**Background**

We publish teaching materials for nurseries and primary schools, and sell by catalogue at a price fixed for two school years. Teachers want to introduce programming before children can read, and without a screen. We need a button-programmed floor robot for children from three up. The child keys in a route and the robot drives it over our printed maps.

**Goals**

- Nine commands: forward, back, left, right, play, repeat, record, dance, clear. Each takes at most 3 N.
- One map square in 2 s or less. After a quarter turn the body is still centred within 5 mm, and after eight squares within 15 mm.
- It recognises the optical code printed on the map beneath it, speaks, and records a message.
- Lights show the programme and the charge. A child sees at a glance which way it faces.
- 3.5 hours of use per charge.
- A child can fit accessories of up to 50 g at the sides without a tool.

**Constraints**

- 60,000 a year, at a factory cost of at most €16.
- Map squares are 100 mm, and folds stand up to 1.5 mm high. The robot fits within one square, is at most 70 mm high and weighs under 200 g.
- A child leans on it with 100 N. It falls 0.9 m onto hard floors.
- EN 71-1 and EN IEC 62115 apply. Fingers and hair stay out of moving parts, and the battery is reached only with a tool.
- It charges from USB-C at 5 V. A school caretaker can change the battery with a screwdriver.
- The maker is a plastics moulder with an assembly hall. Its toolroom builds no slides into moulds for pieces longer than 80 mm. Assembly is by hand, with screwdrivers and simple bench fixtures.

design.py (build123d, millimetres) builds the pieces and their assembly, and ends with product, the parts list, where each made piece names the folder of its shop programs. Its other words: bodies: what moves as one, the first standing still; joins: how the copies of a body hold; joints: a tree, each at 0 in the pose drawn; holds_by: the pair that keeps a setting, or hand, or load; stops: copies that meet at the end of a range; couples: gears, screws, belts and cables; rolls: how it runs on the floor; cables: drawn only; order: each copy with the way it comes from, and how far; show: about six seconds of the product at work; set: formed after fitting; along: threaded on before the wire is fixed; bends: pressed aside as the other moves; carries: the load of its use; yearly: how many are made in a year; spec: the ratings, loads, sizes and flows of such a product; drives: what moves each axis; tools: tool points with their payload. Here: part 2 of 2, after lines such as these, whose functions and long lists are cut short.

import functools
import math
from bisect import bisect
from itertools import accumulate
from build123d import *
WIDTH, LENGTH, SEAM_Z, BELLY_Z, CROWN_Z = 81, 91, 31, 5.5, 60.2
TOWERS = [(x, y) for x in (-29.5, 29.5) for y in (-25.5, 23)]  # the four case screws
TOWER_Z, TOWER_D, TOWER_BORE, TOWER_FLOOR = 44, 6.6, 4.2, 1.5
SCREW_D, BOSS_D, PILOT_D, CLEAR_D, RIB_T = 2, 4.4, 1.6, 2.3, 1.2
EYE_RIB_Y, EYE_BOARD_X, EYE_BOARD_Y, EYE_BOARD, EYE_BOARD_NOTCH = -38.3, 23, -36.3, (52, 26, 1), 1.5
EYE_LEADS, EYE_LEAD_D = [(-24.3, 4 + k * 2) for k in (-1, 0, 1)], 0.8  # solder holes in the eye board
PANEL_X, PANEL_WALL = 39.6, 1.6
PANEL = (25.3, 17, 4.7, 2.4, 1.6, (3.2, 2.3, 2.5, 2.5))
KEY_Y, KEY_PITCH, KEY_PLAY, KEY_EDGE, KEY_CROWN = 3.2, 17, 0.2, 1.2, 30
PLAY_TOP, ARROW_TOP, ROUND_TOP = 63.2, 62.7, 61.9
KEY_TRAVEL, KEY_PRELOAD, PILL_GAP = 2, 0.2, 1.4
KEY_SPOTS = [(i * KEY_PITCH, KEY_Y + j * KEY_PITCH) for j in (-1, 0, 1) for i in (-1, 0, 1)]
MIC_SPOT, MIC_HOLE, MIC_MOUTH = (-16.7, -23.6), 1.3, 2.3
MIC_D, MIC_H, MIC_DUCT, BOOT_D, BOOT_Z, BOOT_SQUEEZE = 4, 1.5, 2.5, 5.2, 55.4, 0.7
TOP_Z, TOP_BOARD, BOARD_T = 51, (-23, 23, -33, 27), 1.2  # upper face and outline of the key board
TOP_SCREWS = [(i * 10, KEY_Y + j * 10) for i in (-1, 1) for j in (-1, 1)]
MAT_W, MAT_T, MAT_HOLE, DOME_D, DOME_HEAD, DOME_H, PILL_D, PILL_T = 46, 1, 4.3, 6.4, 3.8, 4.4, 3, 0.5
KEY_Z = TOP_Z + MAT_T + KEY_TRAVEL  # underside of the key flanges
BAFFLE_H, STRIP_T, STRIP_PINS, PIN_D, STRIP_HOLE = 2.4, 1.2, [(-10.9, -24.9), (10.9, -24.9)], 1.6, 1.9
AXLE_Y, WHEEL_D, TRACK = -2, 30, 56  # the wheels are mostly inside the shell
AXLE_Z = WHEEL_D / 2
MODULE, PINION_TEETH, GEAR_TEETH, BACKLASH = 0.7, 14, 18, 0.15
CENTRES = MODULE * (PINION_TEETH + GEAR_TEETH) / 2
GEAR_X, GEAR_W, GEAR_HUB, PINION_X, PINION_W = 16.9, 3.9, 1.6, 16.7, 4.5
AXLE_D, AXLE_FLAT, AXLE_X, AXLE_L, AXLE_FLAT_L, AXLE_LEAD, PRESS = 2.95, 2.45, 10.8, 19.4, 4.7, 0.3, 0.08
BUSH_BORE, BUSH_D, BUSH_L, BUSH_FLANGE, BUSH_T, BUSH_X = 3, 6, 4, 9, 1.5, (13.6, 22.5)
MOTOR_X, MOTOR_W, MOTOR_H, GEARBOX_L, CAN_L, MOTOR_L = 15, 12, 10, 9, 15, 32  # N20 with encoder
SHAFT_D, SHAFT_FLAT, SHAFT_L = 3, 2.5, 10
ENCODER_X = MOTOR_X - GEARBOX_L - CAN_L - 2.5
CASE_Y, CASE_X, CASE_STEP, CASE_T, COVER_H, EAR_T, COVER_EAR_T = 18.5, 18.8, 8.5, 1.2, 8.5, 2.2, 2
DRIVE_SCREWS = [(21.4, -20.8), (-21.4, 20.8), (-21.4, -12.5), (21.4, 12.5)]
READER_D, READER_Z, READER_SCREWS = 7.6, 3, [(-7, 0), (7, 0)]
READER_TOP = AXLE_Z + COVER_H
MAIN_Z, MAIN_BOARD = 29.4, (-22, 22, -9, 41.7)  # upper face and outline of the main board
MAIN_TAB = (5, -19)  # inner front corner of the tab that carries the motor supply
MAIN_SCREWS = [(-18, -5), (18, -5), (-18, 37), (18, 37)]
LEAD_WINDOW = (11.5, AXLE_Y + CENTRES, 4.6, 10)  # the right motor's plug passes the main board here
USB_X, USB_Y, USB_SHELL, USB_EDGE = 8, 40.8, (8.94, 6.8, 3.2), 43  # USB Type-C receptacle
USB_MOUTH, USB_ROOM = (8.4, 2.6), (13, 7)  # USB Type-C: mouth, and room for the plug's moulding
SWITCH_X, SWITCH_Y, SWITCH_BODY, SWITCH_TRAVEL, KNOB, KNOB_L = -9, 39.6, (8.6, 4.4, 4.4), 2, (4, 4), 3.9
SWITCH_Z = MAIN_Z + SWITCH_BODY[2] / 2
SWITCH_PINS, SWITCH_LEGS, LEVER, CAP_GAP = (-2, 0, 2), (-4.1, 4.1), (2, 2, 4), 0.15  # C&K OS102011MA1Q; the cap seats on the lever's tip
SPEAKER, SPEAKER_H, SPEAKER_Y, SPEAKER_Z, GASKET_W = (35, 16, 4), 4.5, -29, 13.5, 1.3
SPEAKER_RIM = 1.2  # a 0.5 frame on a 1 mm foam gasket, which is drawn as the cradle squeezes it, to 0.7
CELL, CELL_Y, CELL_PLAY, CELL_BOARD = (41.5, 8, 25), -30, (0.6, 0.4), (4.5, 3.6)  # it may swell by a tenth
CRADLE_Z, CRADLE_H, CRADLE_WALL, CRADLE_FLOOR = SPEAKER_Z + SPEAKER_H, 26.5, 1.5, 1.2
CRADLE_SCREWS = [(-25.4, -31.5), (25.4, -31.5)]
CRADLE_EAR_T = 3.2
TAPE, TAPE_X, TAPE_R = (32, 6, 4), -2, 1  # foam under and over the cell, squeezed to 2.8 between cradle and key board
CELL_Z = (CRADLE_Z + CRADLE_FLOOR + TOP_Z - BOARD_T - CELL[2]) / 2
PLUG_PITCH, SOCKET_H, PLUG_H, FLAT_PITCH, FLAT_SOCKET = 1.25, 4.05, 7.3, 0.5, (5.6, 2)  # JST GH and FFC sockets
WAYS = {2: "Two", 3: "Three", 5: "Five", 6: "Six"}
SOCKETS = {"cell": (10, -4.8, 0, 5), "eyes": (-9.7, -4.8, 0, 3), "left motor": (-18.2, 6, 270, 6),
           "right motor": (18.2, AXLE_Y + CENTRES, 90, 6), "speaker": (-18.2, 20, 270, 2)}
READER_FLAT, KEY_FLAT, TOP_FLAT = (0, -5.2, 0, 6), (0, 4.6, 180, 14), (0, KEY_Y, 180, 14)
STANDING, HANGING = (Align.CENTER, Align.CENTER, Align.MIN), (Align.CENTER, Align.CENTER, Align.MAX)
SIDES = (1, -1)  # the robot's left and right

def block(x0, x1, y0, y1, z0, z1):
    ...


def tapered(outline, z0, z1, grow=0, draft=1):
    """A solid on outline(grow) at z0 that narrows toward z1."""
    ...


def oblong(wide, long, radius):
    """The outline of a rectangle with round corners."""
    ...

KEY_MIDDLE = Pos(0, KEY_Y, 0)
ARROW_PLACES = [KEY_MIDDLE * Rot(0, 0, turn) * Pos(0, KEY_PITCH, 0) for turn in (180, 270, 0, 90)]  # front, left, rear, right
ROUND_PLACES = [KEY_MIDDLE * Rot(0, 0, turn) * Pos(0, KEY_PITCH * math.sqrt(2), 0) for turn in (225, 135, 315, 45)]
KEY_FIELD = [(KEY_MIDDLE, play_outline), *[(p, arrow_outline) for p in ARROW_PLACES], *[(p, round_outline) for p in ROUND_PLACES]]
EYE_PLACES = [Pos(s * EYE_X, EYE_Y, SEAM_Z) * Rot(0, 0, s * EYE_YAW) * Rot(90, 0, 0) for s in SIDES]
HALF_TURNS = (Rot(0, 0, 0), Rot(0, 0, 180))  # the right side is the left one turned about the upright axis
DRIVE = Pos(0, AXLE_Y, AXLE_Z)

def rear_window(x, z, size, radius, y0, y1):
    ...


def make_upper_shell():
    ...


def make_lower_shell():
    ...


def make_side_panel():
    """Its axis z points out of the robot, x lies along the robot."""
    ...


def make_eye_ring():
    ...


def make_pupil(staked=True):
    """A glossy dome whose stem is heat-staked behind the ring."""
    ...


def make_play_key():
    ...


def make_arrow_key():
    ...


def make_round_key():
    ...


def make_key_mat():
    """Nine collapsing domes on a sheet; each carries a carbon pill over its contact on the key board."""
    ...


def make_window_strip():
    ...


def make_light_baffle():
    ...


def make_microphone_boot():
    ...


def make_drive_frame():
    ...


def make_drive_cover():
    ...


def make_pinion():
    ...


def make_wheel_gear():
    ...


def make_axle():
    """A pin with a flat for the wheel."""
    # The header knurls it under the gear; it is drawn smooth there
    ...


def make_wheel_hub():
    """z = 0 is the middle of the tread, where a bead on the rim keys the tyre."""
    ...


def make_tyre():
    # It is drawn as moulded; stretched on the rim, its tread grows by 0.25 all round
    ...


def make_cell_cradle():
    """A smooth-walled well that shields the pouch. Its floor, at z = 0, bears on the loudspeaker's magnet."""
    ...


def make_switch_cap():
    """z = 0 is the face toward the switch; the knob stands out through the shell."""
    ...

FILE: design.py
def make_cell_tape():
    with BuildPart() as tape:
        with BuildSketch():
            RectangleRounded(TAPE[0], TAPE[1], TAPE_R)
        extrude(amount=TAPE[2])
    return tape.part


def board_corners(x0, x1, y0, y1):
    return [(x0, y0), (x1, y0), (x1, y1), (x0, y1)]


def make_main_board():
    x0, x1, y0, y1 = MAIN_BOARD
    with BuildPart() as board:
        with BuildSketch() as outline:
            Polygon((x0, y0), (MAIN_TAB[0], y0), MAIN_TAB, (x1, MAIN_TAB[1]), (x1, y1),
                    (USB_X + 6.5, y1), (USB_X + 5.5, USB_EDGE), (USB_X - 5.5, USB_EDGE), (USB_X - 6.5, y1), (x0, y1), align=None)
            fillet(outline.vertices().filter_by(lambda v: abs(v.X) > x1 - 0.1 or v.Y < 0), 2)
            with Locations(LEAD_WINDOW[:2]):
                RectangleRounded(*LEAD_WINDOW[2:], 1, mode=Mode.SUBTRACT)
            with Locations(*MAIN_SCREWS):
                Circle(1.1, mode=Mode.SUBTRACT)
            for pins, d in ((SWITCH_PINS, 0.9), (SWITCH_LEGS, 1.5)):
                with Locations(*[(SWITCH_X + x, SWITCH_Y) for x in pins]):
                    Circle(d / 2, mode=Mode.SUBTRACT)
        extrude(amount=BOARD_T)
    return board.part


def make_key_board():
    with BuildPart() as board:
        with BuildSketch() as outline:
            Polygon(*board_corners(*TOP_BOARD), align=None)
            fillet(outline.vertices(), 2)
            with Locations(*TOP_SCREWS):
                Circle(1.1, mode=Mode.SUBTRACT)
            with Locations(*STRIP_PINS):
                Circle(STRIP_HOLE / 2, mode=Mode.SUBTRACT)
        extrude(amount=BOARD_T)
    return board.part


def make_eye_board():
    wide, high, thick = EYE_BOARD
    with BuildPart() as board:
        with BuildSketch():
            RectangleRounded(wide, high, 1.5)
            with GridLocations(2 * EYE_BOARD_X, high, 2, 2):
                RectangleRounded(RIB_T + 0.5, 2 * EYE_BOARD_NOTCH, 0.5, mode=Mode.SUBTRACT)
            with Locations(*EYE_LEADS):
                Circle(EYE_LEAD_D / 2, mode=Mode.SUBTRACT)
        extrude(amount=thick)
    return board.part




def make_gear_motor():
    """The gearbox's front lies on z = 0; the shaft points to +z."""
    end = -GEARBOX_L - CAN_L
    with BuildPart() as motor:
        Box(MOTOR_W, MOTOR_H, 1.5, align=HANGING)  # front plate
        with Locations((0, 0, 1 - GEARBOX_L)):
            Box(MOTOR_W, MOTOR_H, 1, align=HANGING)
        with Locations(*[(s * (MOTOR_W / 2 - 1.1), s * (1.1 - MOTOR_H / 2), -0.5) for s in SIDES]):
            Cylinder(1, GEARBOX_L - 1, align=HANGING)  # posts between the plates
        with Locations((-1.8, -1.8, 0.8 - GEARBOX_L)):
            Cylinder(2.9, 3.2, align=STANDING)  # a middle gear
        Cylinder(2, 0.8, align=STANDING)
        Cylinder(SHAFT_D / 2 + 0.03, 4, mode=Mode.SUBTRACT)
        with BuildSketch(Plane.XY.offset(-GEARBOX_L)):
            Circle(MOTOR_W / 2)
            Rectangle(MOTOR_W + 1, MOTOR_H, mode=Mode.INTERSECT)
        extrude(amount=-CAN_L)
        with Locations((0, 0, end)):
            Cylinder(2.5, 1, align=HANGING)  # rear bearing
        with Locations((-4, 0, end), (4, 0, end)):
            Box(0.4, 1.8, 3, align=HANGING)  # terminals
        with Locations((0, 0, end - 2)):
            Box(MOTOR_W, MOTOR_H, 1, align=HANGING)  # encoder board with two Hall sensors
            Cylinder(0.5, 4, align=HANGING)
        with Locations((0, 0, -MOTOR_L)):
            Cylinder(3.8, 3, align=STANDING)  # encoder magnet
    return motor.part


def make_motor_shaft():
    with BuildPart() as shaft:
        with Locations((0, 0, -4.5)):
            Cylinder(SHAFT_D / 2, SHAFT_L + 4.5, align=STANDING)
        add(block(-2, 2, SHAFT_FLAT - SHAFT_D / 2, 2, 1, SHAFT_L), mode=Mode.SUBTRACT)
        with BuildSketch(Plane.XY.offset(-4.5)):
            Circle(3.3)
            with PolarLocations(3.5, 22):
                Rectangle(0.9, 0.5)  # teeth of the last gear
        extrude(amount=2.8)
    return shaft.part


def make_bush():
    with BuildPart() as bush:
        Cylinder(BUSH_D / 2, BUSH_L - BUSH_T, align=HANGING)
        Cylinder(BUSH_FLANGE / 2, BUSH_T, align=STANDING)
        Cylinder(BUSH_BORE / 2, 3 * BUSH_L, mode=Mode.SUBTRACT)
        rims = bush.edges().filter_by(GeomType.CIRCLE).group_by(Axis.Z)
        chamfer(rims[0] + rims[-1], 0.2)
    return bush.part


def make_reader():
    """An infrared camera in a black shroud, under its own small board. z = 0 is the face that seats."""
    long = READER_TOP - READER_Z
    with BuildPart() as reader:
        with BuildSketch():
            RectangleRounded(2 * READER_SCREWS[1][0] + 4.4, 9, 1.5)
            with Locations(*READER_SCREWS):
                Circle(CLEAR_D / 2, mode=Mode.SUBTRACT)
        extrude(amount=1)
        with Locations((0, 0, 1)):
            Box(6, 7, 1.2, align=STANDING)  # decoder chip and the flat cable's joint
        Cylinder(READER_D / 2, long, align=HANGING)
        chamfer(reader.edges().group_by(Axis.Z)[0], 0.8)
        with Locations((0, 0, -long)):
            Cone(2.4, 1.2, 6, align=STANDING, mode=Mode.SUBTRACT)  # the lens looks out here
    return reader.part


def make_cell():
    """Its lower edge lies on z = 0."""
    (long, thick, high), (board_l, board_t) = CELL, CELL_BOARD
    with BuildPart() as cell:
        add(block(-long / 2, long / 2 - board_l, -thick / 2, thick / 2, 0, high))
        fillet(cell.edges().filter_by(Axis.X), 1.8)
        add(block(long / 2 - board_l, long / 2, -board_t / 2, board_t / 2, 0.75, high - 0.75))  # protection board and thermistor under tape
    return cell.part


def make_speaker():
    """The gasket's face lies on z = 0; the magnet points to +z."""
    outline = oblong(*SPEAKER)
    with BuildPart() as speaker:
        add(tapered(outline, 0, SPEAKER_RIM, draft=0))
        add(tapered(outline, SPEAKER_RIM, 2.7, -1.5, 30))  # basket
        add(tapered(oblong(18, 9, 3), 2.7, SPEAKER_H, draft=0))  # magnet
        add(tapered(outline, 0, 0.7, -GASKET_W, 0), mode=Mode.SUBTRACT)
        add(tapered(outline, 0.7, 1.7, -2.3, 55), mode=Mode.SUBTRACT)  # cone
        add(block(-14, -11.8, -2, 2, 2.6, 3.3))  # terminal board
    return speaker.part


def make_microphone():
    with BuildPart() as capsule:
        Cylinder(MIC_D / 2, MIC_H, align=STANDING)
        fillet(capsule.edges().group_by(Axis.Z)[-1], 0.25)
        with Locations((0, 0, MIC_H)):
            Cylinder(0.4, 0.6, mode=Mode.SUBTRACT)
    return capsule.part


def make_pill():
    with BuildPart() as pill:
        Cylinder(PILL_D / 2, PILL_T, align=STANDING)
    return pill.part


def make_usb_socket():
    # Its shell has four legs soldered through the board; they and their slots are in the board's layout only
    wide, deep, high = USB_SHELL
    with BuildPart() as socket:
        add(rear_window(0, high / 2, (wide, high), 1.4, -deep / 2, deep / 2))
        add(rear_window(0, high / 2, USB_MOUTH, 1.2, 0.6 - deep / 2, deep / 2), mode=Mode.SUBTRACT)
        add(block(-3.35, 3.35, -deep / 2, deep / 2 - 1.7, high / 2 - 0.35, high / 2 + 0.35))  # tongue
    return socket.part


def make_switch_body():
    """The lever points to -y."""
    long, deep, high = SWITCH_BODY
    with BuildPart() as body:
        with Locations(Location((0, 0, high / 2), (90, 0, 0))):
            Box(long - 0.4, high - 0.4, deep)  # base
            with Locations((0, 0, 0.4)):
                Box(long, high, deep - 0.8)  # steel frame folded round it
            with Locations((0, 0, deep / 2)):
                Box(LEVER[0] + SWITCH_TRAVEL + 0.2, LEVER[1] + 0.2, 2, mode=Mode.SUBTRACT)
        with Locations(*[(x, 0, -1.2) for x in SWITCH_PINS]):
            Box(0.6, 0.4, 4)
        with Locations(*[(x, 0, -1) for x in SWITCH_LEGS]):
            Box(0.3, 1.1, 4)
    return body.part


def make_switch_lever():
    with BuildPart() as lever:
        with Locations(Location((-SWITCH_TRAVEL / 2, 0, SWITCH_BODY[2] / 2), (90, 0, 0))):
            with Locations((0, 0, SWITCH_BODY[1] / 2 - 0.95)):
                Box(*LEVER[:2], LEVER[2] + 0.95, align=STANDING)
    return lever.part


def make_socket(ways):
    """JST GH, top entry."""
    wide = (ways - 1) * PLUG_PITCH
    with BuildPart() as socket:
        Box(wide + 4.5, 4.25, SOCKET_H, align=STANDING)
        add(block(-wide / 2 - 1.3, wide / 2 + 1.3, -1.3, 1.3, 1, SOCKET_H), mode=Mode.SUBTRACT)
        add(block(-0.8, 0.8, 1.3, 1.8, 1, SOCKET_H), mode=Mode.SUBTRACT)  # key way
    return socket.part


def make_plug(ways):
    wide = (ways - 1) * PLUG_PITCH
    with BuildPart() as plug:
        add(block(-wide / 2 - 1.32, wide / 2 + 1.32, -1.32, 1.3, 1, PLUG_H))
        add(block(-0.75, 0.75, 1.3, 1.75, 1, PLUG_H))  # key and latch
        with Locations((0, 0, PLUG_H)):
            with GridLocations(PLUG_PITCH, 0, ways, 1):
                Box(0.9, 1.1, 1, mode=Mode.SUBTRACT)
    return plug.part


def make_flat_socket(ways):
    """Hirose FH12 for a flat cable, which enters from -y."""
    wide, (deep, high) = (ways - 1) * FLAT_PITCH, FLAT_SOCKET
    with BuildPart() as socket:
        Box(wide + 3.6, deep, high, align=STANDING)
        add(block(-wide / 2 - 0.55, wide / 2 + 0.55, -deep / 2, -deep / 2 + 1.5, 0.7, 1.3), mode=Mode.SUBTRACT)
    return socket.part


def make_screw(length):
    """A pan-head screw that forms its own thread in plastic."""
    with BuildPart() as screw:
        with BuildSketch(Plane.XZ):
            Polygon((0, -length), (0.2, -length), (SCREW_D / 2, 1.6 - length), (SCREW_D / 2, 0), (1.9, 0), (1.9, 0.95), (1.3, 1.65), (0, 1.65),
                    align=None)
        revolve(axis=Axis.Z)
        with Locations((0, 0, 1.65)):
            Box(2, 0.45, 1.8, mode=Mode.SUBTRACT)
            Box(0.45, 2, 1.8, mode=Mode.SUBTRACT)
    return screw.part


def along_axle(turn, x, y=0):
    """Lays a piece's z along the axle, outward, with its y upward."""
    return DRIVE * turn * Pos(x, y, 0) * Location(Plane.YZ)


def on_main_board(x, y, turn=0, *_):
    return Pos(x, y, MAIN_Z) * Rot(0, 0, turn)


TOP_FLAT_PLACE = Pos(*TOP_FLAT[:2], TOP_Z - BOARD_T) * Rot(0, 0, TOP_FLAT[2]) * Rot(0, 180, 0)
EYE_BOARD_PLACE = Pos(0, EYE_BOARD_Y, SEAM_Z) * Rot(90, 0, 0)
KNOB_X = SWITCH_X + SWITCH_TRAVEL / 2  # switched on

if __name__ == "__main__":
    arrow_key, round_key, eye_ring, pupil = make_arrow_key(), make_round_key(), make_eye_ring(), make_pupil()
    pill, tape = make_pill(), make_cell_tape()
    motor, shaft, pinion, gear, axle = make_gear_motor(), make_motor_shaft(), make_pinion(), make_wheel_gear(), make_axle()
    bush, hub, tyre, short_screw, long_screw = make_bush(), make_wheel_hub(), make_tyre(), make_screw(6), make_screw(8)
    sockets, plugs = {n: make_socket(n) for n in WAYS}, {n: make_plug(n) for n in WAYS}
    key_level = Pos(0, 0, KEY_Z)
    assembly = Compound(children=[
        Location() * make_lower_shell(),  # Lower shell-1
        Location() * make_upper_shell(),  # Upper shell-1
        *[turn * Pos(PANEL_X, 0, SEAM_Z) * Location(Plane.YZ) * make_side_panel() for turn in HALF_TURNS],  # Side panel
        *[place * eye_ring for place in EYE_PLACES],  # Eye ring
        *[place * pupil for place in EYE_PLACES],  # Pupil
        EYE_BOARD_PLACE * make_eye_board(),  # Eye board-1
        key_level * KEY_MIDDLE * make_play_key(),  # Play key-1
        key_level * ARROW_PLACES[0] * arrow_key,  # Forward key-1
        key_level * ARROW_PLACES[1] * arrow_key,  # Left key-1
        key_level * ARROW_PLACES[2] * arrow_key,  # Back key-1
        key_level * ARROW_PLACES[3] * arrow_key,  # Right key-1
        *[key_level * place * round_key for place in ROUND_PLACES],  # Round key
        Pos(0, KEY_Y, TOP_Z) * make_key_mat(),  # Key mat-1
        *[Pos(x, y, TOP_Z + PILL_GAP) * pill for x, y in KEY_SPOTS],  # Carbon pill
        Location() * make_window_strip(),  # Window strip-1
        Pos(0, 0, TOP_Z) * make_light_baffle(),  # Light baffle-1
        Pos(0, 0, TOP_Z - BOARD_T) * make_key_board(),  # Key board-1
        Pos(*MIC_SPOT, TOP_Z) * make_microphone(),  # Microphone-1
        Pos(*MIC_SPOT, TOP_Z) * make_microphone_boot(),  # Microphone boot-1
        DRIVE * make_drive_frame(),  # Drive frame-1
        DRIVE * make_drive_cover(),  # Drive cover-1
        *[along_axle(turn, MOTOR_X, -CENTRES) * motor for turn in HALF_TURNS],  # Gear motor
        *[along_axle(turn, MOTOR_X, -CENTRES) * shaft for turn in HALF_TURNS],  # Motor shaft
        *[along_axle(turn, PINION_X, -CENTRES) * pinion for turn in HALF_TURNS],  # Pinion
        *[along_axle(turn, GEAR_X) * gear for turn in HALF_TURNS],  # Wheel gear
        *[along_axle(turn, AXLE_X) * axle for turn in HALF_TURNS],  # Axle
        *[along_axle(turn, x) * Rot(flip, 0, 0) * bush for turn in HALF_TURNS for x, flip in zip(BUSH_X, (0, 180))],  # Bush
        *[along_axle(turn, TRACK / 2) * hub for turn in HALF_TURNS],  # Wheel hub
        *[along_axle(turn, TRACK / 2) * tyre for turn in HALF_TURNS],  # Tyre
        Pos(0, AXLE_Y, READER_TOP) * make_reader(),  # Code reader-1
        Pos(0, SPEAKER_Y, SPEAKER_Z) * make_speaker(),  # Loudspeaker-1
        Pos(0, CELL_Y, CRADLE_Z) * make_cell_cradle(),  # Cell cradle-1
        Pos(0, CELL_Y, CELL_Z) * make_cell(),  # Cell-1
        *[Pos(TAPE_X, CELL_Y, z) * tape for z in (CRADLE_Z + CRADLE_FLOOR, TOP_Z - BOARD_T - TAPE[2])],  # Cell tape
        Pos(0, 0, MAIN_Z - BOARD_T) * make_main_board(),  # Main board-1
        on_main_board(USB_X, USB_Y) * make_usb_socket(),  # USB-C socket-1
        on_main_board(SWITCH_X, SWITCH_Y, 180) * make_switch_body(),  # Power switch-1
        on_main_board(SWITCH_X, SWITCH_Y, 180) * make_switch_lever(),  # Switch lever-1
        Pos(KNOB_X, SWITCH_Y + SWITCH_BODY[1] / 2 + CAP_GAP, SWITCH_Z) * Rot(-90, 0, 0) * make_switch_cap(),  # Switch cap-1
        on_main_board(*SOCKETS["speaker"]) * sockets[2],  # Two-way socket-1
        on_main_board(*SOCKETS["speaker"]) * plugs[2],  # Two-way plug-1
        on_main_board(*SOCKETS["eyes"]) * sockets[3],  # Three-way socket-1
        on_main_board(*SOCKETS["eyes"]) * plugs[3],  # Three-way plug-1
        on_main_board(*SOCKETS["cell"]) * sockets[5],  # Five-way socket-1
        on_main_board(*SOCKETS["cell"]) * plugs[5],  # Five-way plug-1
        *[on_main_board(*SOCKETS[name]) * sockets[6] for name in ("left motor", "right motor")],  # Six-way socket
        *[on_main_board(*SOCKETS[name]) * plugs[6] for name in ("left motor", "right motor")],  # Six-way plug
        on_main_board(*READER_FLAT) * make_flat_socket(READER_FLAT[3]),  # Reader cable socket-1
        *[place * make_flat_socket(KEY_FLAT[3]) for place in (on_main_board(*KEY_FLAT), TOP_FLAT_PLACE)],  # Key cable socket
        *[Pos(x, y, TOWER_Z - TOWER_FLOOR) * Rot(180, 0, 0) * long_screw for x, y in TOWERS],  # Case screw
        *[DRIVE * Pos(x, y, COVER_EAR_T) * long_screw for x, y in DRIVE_SCREWS],  # Drive screw
        *[Pos(x, y, TOP_Z - BOARD_T) * Rot(180, 0, 0) * short_screw for x, y in TOP_SCREWS],  # Key board screw
        *[Pos(x, y, MAIN_Z) * short_screw for x, y in MAIN_SCREWS],  # Main board screw
        *[Pos(x, AXLE_Y + y, READER_TOP + 1) * short_screw for x, y in READER_SCREWS],  # Reader screw
        *[Pos(x, y, CRADLE_Z + CRADLE_EAR_T) * long_screw for x, y in CRADLE_SCREWS],  # Speaker screw
    ])

# Supply rails:
#   VBUS  5 V from the USB-C socket, 1.2 A at most: 0.5 A for the charger, the rest through a diode onto VSYS.
#   VBAT  3.7 V from the protected cell through a 1.5 A resettable fuse; the power switch gates it onto VON, and so cuts the drives.
#   VM    from VON through diodes: motor bridges (pulsed to a mean of 3 V; 0.6 A each at stall; starts and stops are ramped over 0.2 s).
#         The bridges sleep between runs. Motors that a child turns by pushing can't feed the cell, so they run free up to 0.27 m/s;
#         above that a 10 V suppressor holds VM.
#   VSYS  from VON, or from VBUS whenever that is there: the cell then charges unloaded, the gauge shows it in either switch position,
#         and the controller keeps the bridges asleep. Audio amplifier 0.3 A, regulator and step-up.
#   5V    5 V from the step-up, 0.2 A as dimmed: all lamps, and the buffer on each lamp board that raises their data to 5 V.
#   3V0   3 V from the regulator, 0.15 A: controller, memory, encoders, reader, microphone bias. It holds with both motors stalled.
# Leads from the main board:
#   left and right motor, six wires each: the outputs of a DRV8837 bridge, 3V0, ground and two encoder inputs of the controller.
#   cell, five wires: plus and minus twice each, thermistor (charger's TEMP input).   loudspeaker, two wires: the amplifier's outputs.
#   eye board, three wires: 5V, data, ground.   code reader, flat cable of 6: supply and two-wire serial input.
#   key board, flat cable of 14: key matrix (a second press of play stops a run), lamp data, charge lamps, microphone, 5V.
#   That cable is 120 long and lies in three folds, so that it is plugged in while the top lies on its back behind the base.
WIRE_D, FLAT_T = 0.7, 0.3
UP, DOWN, AFT, FORE, ACROSS = (0, 0, 1), (0, 0, -1), (0, 1, 0), (0, -1, 0), (1, 0, 0)


def lead(colours, d, *stations):
    """Wires side by side. A station is a point, the way that they run there, and the step from one wire to the next."""
    offsets = [k - (len(colours) - 1) / 2 for k in range(len(colours))]
    return [{"d": d, "finish": f"{colour} pvc", "through": [["chassis", list(Vector(at) + Vector(step) * k), list(way)]
                                                            for at, way, step in stations]} for colour, k in zip(colours, offsets)]


def into_plug(name, order=1):
    x, y, turn, _ = SOCKETS[name]
    return (x, y, MAIN_Z + PLUG_H - 0.5), DOWN, Vector(order * PLUG_PITCH, 0, 0).rotate(Axis.Z, turn)

def cables():
    motor_colours, lid, arch, flat_z = ("red", "white", "blue", "yellow", "green", "black"), AXLE_Z + MOTOR_H / 2, MAIN_Z + PLUG_H + 3.3, MAIN_Z + 1
    front, rear, row, flat = (ENCODER_X, AXLE_Y - CENTRES), (-ENCODER_X, AXLE_Y + CENTRES), (0, PLUG_PITCH, 0), (FLAT_PITCH, 0, 0)
    cell_end = (CELL[0] / 2 - CELL_BOARD[0] / 2, CELL_Y + CELL_BOARD[1] / 2, CELL_Z + CELL[2] - 1.5)
    (eye_x, eye_up), speaker_tag, beside = EYE_LEADS[1], (-12.9, SPEAKER_Y, SPEAKER_Z + 3.6), MAIN_BOARD[0] - 1.2
    key_y, top_y = KEY_FLAT[1] + FLAT_SOCKET[0] / 2, TOP_FLAT[1] + FLAT_SOCKET[0] / 2
    top_z, reader_y = TOP_Z - BOARD_T - 1, READER_FLAT[1] - FLAT_SOCKET[0] / 2
    bow = 2.6  # radius of the key cable's folds
    folds = [top_z - 2 * bow * k for k in (3, 2, 1)]
    return [
        *lead(motor_colours[::-1], WIRE_D, ((*front, lid), UP, row), ((*front, MAIN_Z + 2), UP, row),
              ((-15.5, -4, arch + 1), (-0.3, 1, 0), (0.9, 0.6, 0)), into_plug("left motor", -1)),
        *lead(motor_colours, WIRE_D, ((*rear, lid), UP, row), ((*rear, MAIN_Z + PLUG_H), UP, row),
              (((rear[0] + SOCKETS["right motor"][0]) / 2, rear[1], arch), ACROSS, row), into_plug("right motor")),
        *lead(("red", "black", "yellow", "black", "red"), 0.8, (cell_end, AFT, (0.85, 0, 0)), ((17.5, -21, 45.5), (-0.3, 1, 0), (1.25, 0, 0)),
              ((10.5, -10, arch + 3), (-0.3, 1, -0.4), (1.25, 0, 0)), into_plug("cell")),
        *lead(("red", "green", "black"), WIRE_D, ((eye_x, EYE_BOARD_Y, SEAM_Z + eye_up), AFT, (0, 0, 2)),
              ((eye_x, -26, 37), (0, 1, 0.5), (0, 0, 1.25)), ((-18, -18, 44.5), (1, 0.8, 0.3), (0.5, -0.6, 0.8)),
              ((-10.5, -10, arch + 4), (0.3, 1, -0.4), (1.25, 0, 0)), into_plug("eyes")),
        *lead(("red", "black"), WIRE_D, (speaker_tag, (-1, 0, 0), (0, 1.6, 0)), ((-19.5, -26, SPEAKER_Z + 3.2), (-0.6, 1, 0), (0.8, 0.5, 0)),
              ((-21.5, -21, 21), (-0.1, 0.3, 1), (0.9, 0, 0)), ((beside, -12, 35), (0, 1, 0.3), (0, 0, 0.9)),
              ((beside, 12, arch - 1), AFT, (0, 0, 0.9)), ((-21.1, 20, arch), ACROSS, row), into_plug("speaker", -1)),
        *lead(["white"] * READER_FLAT[3], FLAT_T, ((0, AXLE_Y - 3.5, READER_TOP + 1.6), FORE, flat), ((0, -10, READER_TOP + 1.6), FORE, flat),
              ((0, -12.7, 27.75), UP, flat),
              ((0, -10, flat_z), AFT, flat), ((0, reader_y + 1.4, flat_z), AFT, flat)),
        *lead(["white"] * KEY_FLAT[3], FLAT_T, ((0, key_y - 1.4, flat_z), AFT, flat), ((0, key_y + 1, flat_z), AFT, flat),
              ((0, key_y + 8, folds[0]), AFT, flat), ((0, 34, folds[0]), AFT, flat), ((0, 34 + bow, folds[0] + bow), UP, flat),
              ((0, 34, folds[1]), FORE, flat), ((0, 4, folds[1]), FORE, flat), ((0, 4 - bow, folds[1] + bow), UP, flat),
              ((0, 4, folds[2]), AFT, flat), ((0, 24, folds[2]), AFT, flat), ((0, 24 + bow, folds[2] + bow), UP, flat),
              ((0, 24, top_z), FORE, flat), ((0, top_y + 1, top_z), FORE, flat), ((0, top_y - 1.4, top_z), FORE, flat)),
    ]


def copies(name, count):
    return [f"{name}-{k + 1}" for k in range(count)]


def moulded(folder, material, finish):
    return {"folder": folder, "material": material, "finish": finish}


def bought(name, material, finish, grams):
    return {"bought": name, "material": material, "finish": finish, "grams": grams}


def put(names, way=UP, travel=45):
    return {"put": [names] if isinstance(names, str) else names, "from": list(way), "travel": travel}


def drive_steps(side, k, s):
    """One side's motor goes into the frame first; its axle follows, held by the wheel, and turns as the gears roll into mesh."""
    # The pinion is pressed on with the motor's shaft held at its inner end, not through the gearbox.
    outside, inside = (s, 0, 0), (-s, 0, 0)
    return [{"group": f"{side} motor", "steps": [{"put": [f"Gear motor-{k}", f"Motor shaft-{k}"]}, put(f"Pinion-{k}", outside, 12)]},
            put(f"@{side} motor", UP, 50),
            {"group": f"{side} wheel", "steps": [{"put": [f"Wheel hub-{k}"]}, put(f"Tyre-{k}", outside, 8)]},
            {"group": f"{side} axle", "steps": [{"put": [f"Axle-{k}"]}, put(f"Wheel gear-{k}", inside, 14), put(f"Bush-{2 * k}", outside, 12),
                                                put(f"@{side} wheel", outside, 8), put(f"Bush-{2 * k - 1}", inside, 8)]},
            put(f"@{side} axle", UP, 50)]


KEYS = {"play": "Play key-1", "forward": "Forward key-1", "left": "Left key-1", "back": "Back key-1", "right": "Right key-1",
        "dance": "Round key-1", "record": "Round key-2", "repeat": "Round key-3", "clear": "Round key-4"}
DRIVE_SIDES = [("left", 1, 1), ("right", 2, -1)]
HARNESS_SOCKETS = ["Two-way socket-1", "Three-way socket-1", "Five-way socket-1", *copies("Six-way socket", 2)]
HARNESS_PLUGS = [name.replace("socket", "plug") for name in HARNESS_SOCKETS]
BOARD_PARTS = [*HARNESS_SOCKETS, "Reader cable socket-1", "Key cable socket-1", "USB-C socket-1"]
GEAR_MOTOR = "micro metal gear motor N20, 3 V, 60 rpm, 100:1, 0.6 A at stall, with Hall encoder"
SLIDE_SWITCH = "slide switch SPDT C&K OS102011MA1Q, 8.6 x 4.4, 2 mm travel, lever 2 x 2 x 4, right angle"
RATIO = GEAR_TEETH / PINION_TEETH
STEP = 100  # one square of the map; for a quarter turn on the spot the wheels turn 168 degrees against each other

product = {
    "name": "Button-programmed coding robot",
    "yearly": 60000,
    "pieces": {
        "Lower shell": moulded("lower_shell", "ABS", "#f4f4f4 plastic"),
        "Upper shell": moulded("upper_shell", "ABS", "#f4f4f4 plastic"),
        "Side panel": moulded("side_panel", "ABS", "#ff7a1c plastic"),
        "Eye ring": moulded("eye_ring", "PC", "#9c9eac plastic"),
        "Pupil": {**moulded("pupil", "ABS", "#0c0c10 gloss plastic"), "set": True},
        "Play key": moulded("play_key", "ABS", "#ff7d14 plastic"),
        "Forward key": moulded("arrow_key", "ABS", "#2f9245 plastic"),
        "Left key": moulded("arrow_key", "ABS", "#f0cc22 plastic"),
        "Back key": moulded("arrow_key", "ABS", "#ec3445 plastic"),
        "Right key": moulded("arrow_key", "ABS", "#18a5e6 plastic"),
        "Round key": moulded("round_key", "ABS", "#fafafa plastic"),
        "Key mat": moulded("key_mat", "silicone", "#c8c8c8 rubber"),
        "Window strip": moulded("window_strip", "PC", "#a9aab6 plastic"),
        "Light baffle": moulded("light_baffle", "ABS", "black plastic"),
        "Microphone boot": moulded("microphone_boot", "silicone", "black rubber"),
        "Drive frame": moulded("drive_frame", "ABS", "#55585e plastic"),
        "Drive cover": moulded("drive_cover", "ABS", "#55585e plastic"),
        "Pinion": moulded("pinion", "acetal (POM)", "#f0ead8 plastic"),
        "Wheel gear": moulded("wheel_gear", "PA6", "#e4dcc0 plastic"),
        "Wheel hub": moulded("wheel_hub", "acetal (POM)", "#f4f4f4 plastic"),
        "Tyre": moulded("tyre", "silicone", "black rubber"),
        "Cell cradle": moulded("cell_cradle", "ABS", "#55585e plastic"),
        "Switch cap": moulded("switch_cap", "ABS", "#ff7a1c plastic"),
        "Axle": {"folder": "axle", "material": "cold-heading steel C10C", "finish": "steel"},
        "Cell tape": {"folder": "cell_tape", "material": "foam", "finish": "#303030 foam"},
        "Main board": {"folder": "main_board", "material": "FR4", "finish": "green"},
        "Key board": {"folder": "key_board", "material": "FR4", "finish": "green"},
        "Eye board": {"folder": "eye_board", "material": "FR4", "finish": "white"},
        "Gear motor": bought(GEAR_MOTOR, "steel", "zinc steel", 10.5),
        "Motor shaft": bought(GEAR_MOTOR, "steel", "steel", 1.5),
        "Bush": bought("flanged sintered bush 3 x 6 x 4, flange 9 x 1.5", "sintered bronze", "bronze", 0.91),
        "Code reader": bought("optical ID code reader module, 3 V 15 mA, with flat cable", "ABS and glass", "black plastic", 2),
        "Cell": bought("lithium polymer pouch cell 802540, 3.7 V, 800 mAh, 2.4 A peak, with protection board and thermistor",
                       "foil pouch, lithium polymer", "silver foil", 17),
        "Loudspeaker": bought("small oval loudspeaker 35 x 16 x 4.5, 8 ohm, 1 W, with 1 mm foam gasket", "zinc steel", "zinc steel", 4),
        "Microphone": bought("surface-mount electret microphone, 4 mm round, -42 dB", "aluminium", "aluminium", 0.05),
        "Carbon pill": bought("conductive carbon pill 3 x 0.5", "silicone with carbon", "black rubber", 0.005),
        "USB-C socket": bought("USB Type-C receptacle, 6 pins, 5 V 3 A", "stainless steel", "steel", 0.6),
        "Power switch": bought(SLIDE_SWITCH, "zinc steel", "zinc steel", 0.37),
        "Switch lever": bought(SLIDE_SWITCH, "pom", "black plastic", 0.04),
        **{f"{word}-way socket": bought(f"JST GH header, {n} ways, 1.25 mm, top entry, 1 A a pin", "PA9T and tinned brass", "#efe8d4 plastic",
                                        0.03 * n + 0.1) for n, word in WAYS.items()},
        **{f"{word}-way plug": bought(f"JST GH plug, {n} ways, 1.25 mm, keyed", "PBT and tinned bronze", "white plastic", 0.03 * n + 0.05)
           for n, word in WAYS.items()},
        "Reader cable socket": bought("FFC connector FH12, 6 ways, 0.5 mm", "LCP and tinned bronze", "#d8c9a0 plastic", 0.12),
        "Key cable socket": bought("FFC connector FH12, 14 ways, 0.5 mm", "LCP and tinned bronze", "#d8c9a0 plastic", 0.2),
        **{name: {"bought": "TAPPING 2x8"} for name in ("Case screw", "Drive screw", "Speaker screw")},
        **{name: {"bought": "TAPPING 2x6"} for name in ("Key board screw", "Main board screw", "Reader screw")},
    },
    "bodies": {
        "chassis": ["Lower shell-1"],
        **{f"{side} wheel": [f"{name}-{k}" for name in ("Axle", "Wheel gear", "Wheel hub", "Tyre")] for side, k, _ in DRIVE_SIDES},
        **{f"{side} pinion": [f"Motor shaft-{k}", f"Pinion-{k}"] for side, k, _ in DRIVE_SIDES},
        **{f"{name} key": [copy] for name, copy in KEYS.items()},
        "power slider": ["Switch lever-1", "Switch cap-1"],
    },
    "joins": [
        # Gears drive by a knurl. Pinions and hubs drive by a flat, and walls beside them keep them from walking off.
        *[[f"{a}-{k}", f"{b}-{k}", "press"] for k in (1, 2) for a, b in (("Pinion", "Motor shaft"), ("Wheel gear", "Axle"), ("Wheel hub", "Axle"))],
        *[[f"Tyre-{k}", f"Wheel hub-{k}", "press"] for k in (1, 2)],  # stretched over the rim's bead
        *[[f"Pupil-{k}", f"Eye ring-{k}", "stake"] for k in (1, 2)],
        # The barbs are ramped both ways: a panel pulls off with 5 to 10 N to take an accessory
        *[[panel, shell, "snap"] for panel in copies("Side panel", 2) for shell in ("Lower shell-1", "Upper shell-1")],
        *[[pill, "Key mat-1", "overmould"] for pill in copies("Carbon pill", 9)],
        ["Cell tape-1", "Cell cradle-1", "glue"], ["Cell tape-2", "Key board-1", "glue"],  # sticky on one side only: the cell lifts out
        *[[part, "Main board-1", "solder"] for part in (*BOARD_PARTS, "Power switch-1")],
        *[[part, "Key board-1", "solder"] for part in ("Key cable socket-2", "Microphone-1")],
        *[[plug, socket, "press"] for plug, socket in zip(HARNESS_PLUGS, HARNESS_SOCKETS)],  # they latch
        ["Microphone boot-1", "Microphone-1", "press"],  # stretched on
        ["Switch cap-1", "Switch lever-1", "press"],
    ],
    "joints": [
        *[{"name": f"{side} wheel", "type": "hinge", "on": "chassis", "moves": f"{side} wheel", "at": [s * TRACK / 2, AXLE_Y, AXLE_Z],
           "axis": [1, 0, 0]} for side, _, s in DRIVE_SIDES],
        *[{"name": f"{side} motor", "type": "hinge", "on": "chassis", "moves": f"{side} pinion",
           "at": [s * MOTOR_X, AXLE_Y - s * CENTRES, AXLE_Z], "axis": [1, 0, 0]} for side, _, s in DRIVE_SIDES],
        *[{"name": f"{name} key", "type": "slide", "on": "chassis", "moves": f"{name} key", "at": [*list(place.position)[:2], KEY_Z],
           "axis": list(DOWN), "range": [0, KEY_TRAVEL],
           "holds_by": ["Key mat-1", copy]} for (name, copy), (place, _) in zip(KEYS.items(), KEY_FIELD)],
        {"name": "power", "type": "slide", "on": "chassis", "moves": "power slider", "at": [KNOB_X, SWITCH_Y, SWITCH_Z], "axis": [-1, 0, 0],
         "range": [0, SWITCH_TRAVEL],
         "holds_by": ["Power switch-1", "Switch lever-1"]},
    ],
    "stops": [
        *[{"joint": f"{name} key", "at": at, "between": [copy, other]} for name, copy in KEYS.items()
          for at, other in ((0, "Upper shell-1"), (KEY_TRAVEL, "Key mat-1"))],
        *[{"joint": "power", "at": at, "between": ["Switch lever-1", "Power switch-1"]} for at in (0, SWITCH_TRAVEL)],
    ],
    "bends": [["Key mat-1", copy] for copy in KEYS.values()],
    "couples": [{"follows": f"{side} motor", "drive": f"{side} wheel", "ratio": -RATIO, "between": [f"Pinion-{k}", f"Wheel gear-{k}"]}
                for side, k, _ in DRIVE_SIDES],
    # The gear motor gives 0.045 N m steadily and 0.17 at stall, and 60 rpm unloaded; the spur stage passes nine tenths.
    "drives": [{"joint": f"{side} wheel", "by": [f"Gear motor-{k}", f"Motor shaft-{k}"], "rated": 0.05, "peak": 0.19, "speed": 360 / RATIO,
                "brake": False} for side, k, _ in DRIVE_SIDES],
    "tools": [{"on": "Side panel-1", "at": [PANEL_X + PANEL[2], 0, SEAM_Z], "payload_kg": 0.05}],
    "rolls": {"along": list(FORE), "wheels": [[f"{side} wheel", f"Tyre-{k}"] for side, k, _ in DRIVE_SIDES]},
    "cables": cables(),
    "order": [
        {"put": ["Lower shell-1"]},
        put("Loudspeaker-1"),
        put("Drive frame-1"),
        *[step for side in DRIVE_SIDES for step in drive_steps(*side)],
        put("Drive cover-1"), put(copies("Drive screw", 4)),
        put("Code reader-1"), put(copies("Reader screw", 2)),
        put("Cell cradle-1"), put(copies("Speaker screw", 2)), put("Cell tape-1"), put("Cell-1"),
        {"group": "main board", "steps": [{"put": ["Main board-1"]}, put(BOARD_PARTS, UP, 10),
                                          put(["Power switch-1", "Switch lever-1"], UP, 10), put("Switch cap-1", AFT, 8)]},
        put("@main board"), put(copies("Main board screw", 4)), put(HARNESS_PLUGS, UP, 20),
        *[step for k in (1, 2) for step in ({"group": f"eye {k}",
                                             "steps": [{"put": [f"Eye ring-{k}"]}, put(f"Pupil-{k}", EYE_PLACES[k - 1].z_axis.direction, 12)]},
                                            put(f"@eye {k}"))],
        put("Eye board-1"),
        # The pills are laid in the mould and the mat is pressed over them; they leave it as one piece
        {"group": "key mat", "steps": [{"put": copies("Carbon pill", 9)}, put("Key mat-1", UP, 8)]},
        {"group": "key board", "steps": [{"put": ["Key board-1"]}, put("Key cable socket-2", DOWN, 8), put("Microphone-1", UP, 8),
                                         put("Microphone boot-1", UP, 8)]},
        {"group": "top", "steps": [{"put": ["Upper shell-1"]}, put("Window strip-1", DOWN), put("Light baffle-1", DOWN),
                                   put(list(KEYS.values()), DOWN), put("@key mat", DOWN),
                                   put("@key board", DOWN), put(copies("Key board screw", 4), DOWN), put("Cell tape-2", DOWN)]},
        # The key cable is latched at both ends with the top on its back behind the base; then the top is turned over and lowered.
        put("@top"), put(copies("Case screw", 4), DOWN, 55),
        *[put(f"Side panel-{k}", (s, 0, 0), 15) for _, k, s in DRIVE_SIDES],
    ],
    "show": [
        *[{"move": {f"{name} key": depth}, "seconds": 0.2} for name in ("clear", "forward", "back", "repeat", "play") for depth in (KEY_TRAVEL, 0)],
        {"light": True, "seconds": 0.3},
        *[{"move": {"roll": reach}, "seconds": 1.5} for reach in (STEP, 0, STEP, 0)],
    ],
    "carries": [{"on": ["Upper shell-1"], "newtons": 100}],  # a child leaning on it
    "spec": {"size": [2 * (PANEL_X + PANEL[2]), LENGTH, PLAY_TOP], "grams": 175,
             "volts": 3.7, "watts": 0.8, "run_hours": 3.5},
}
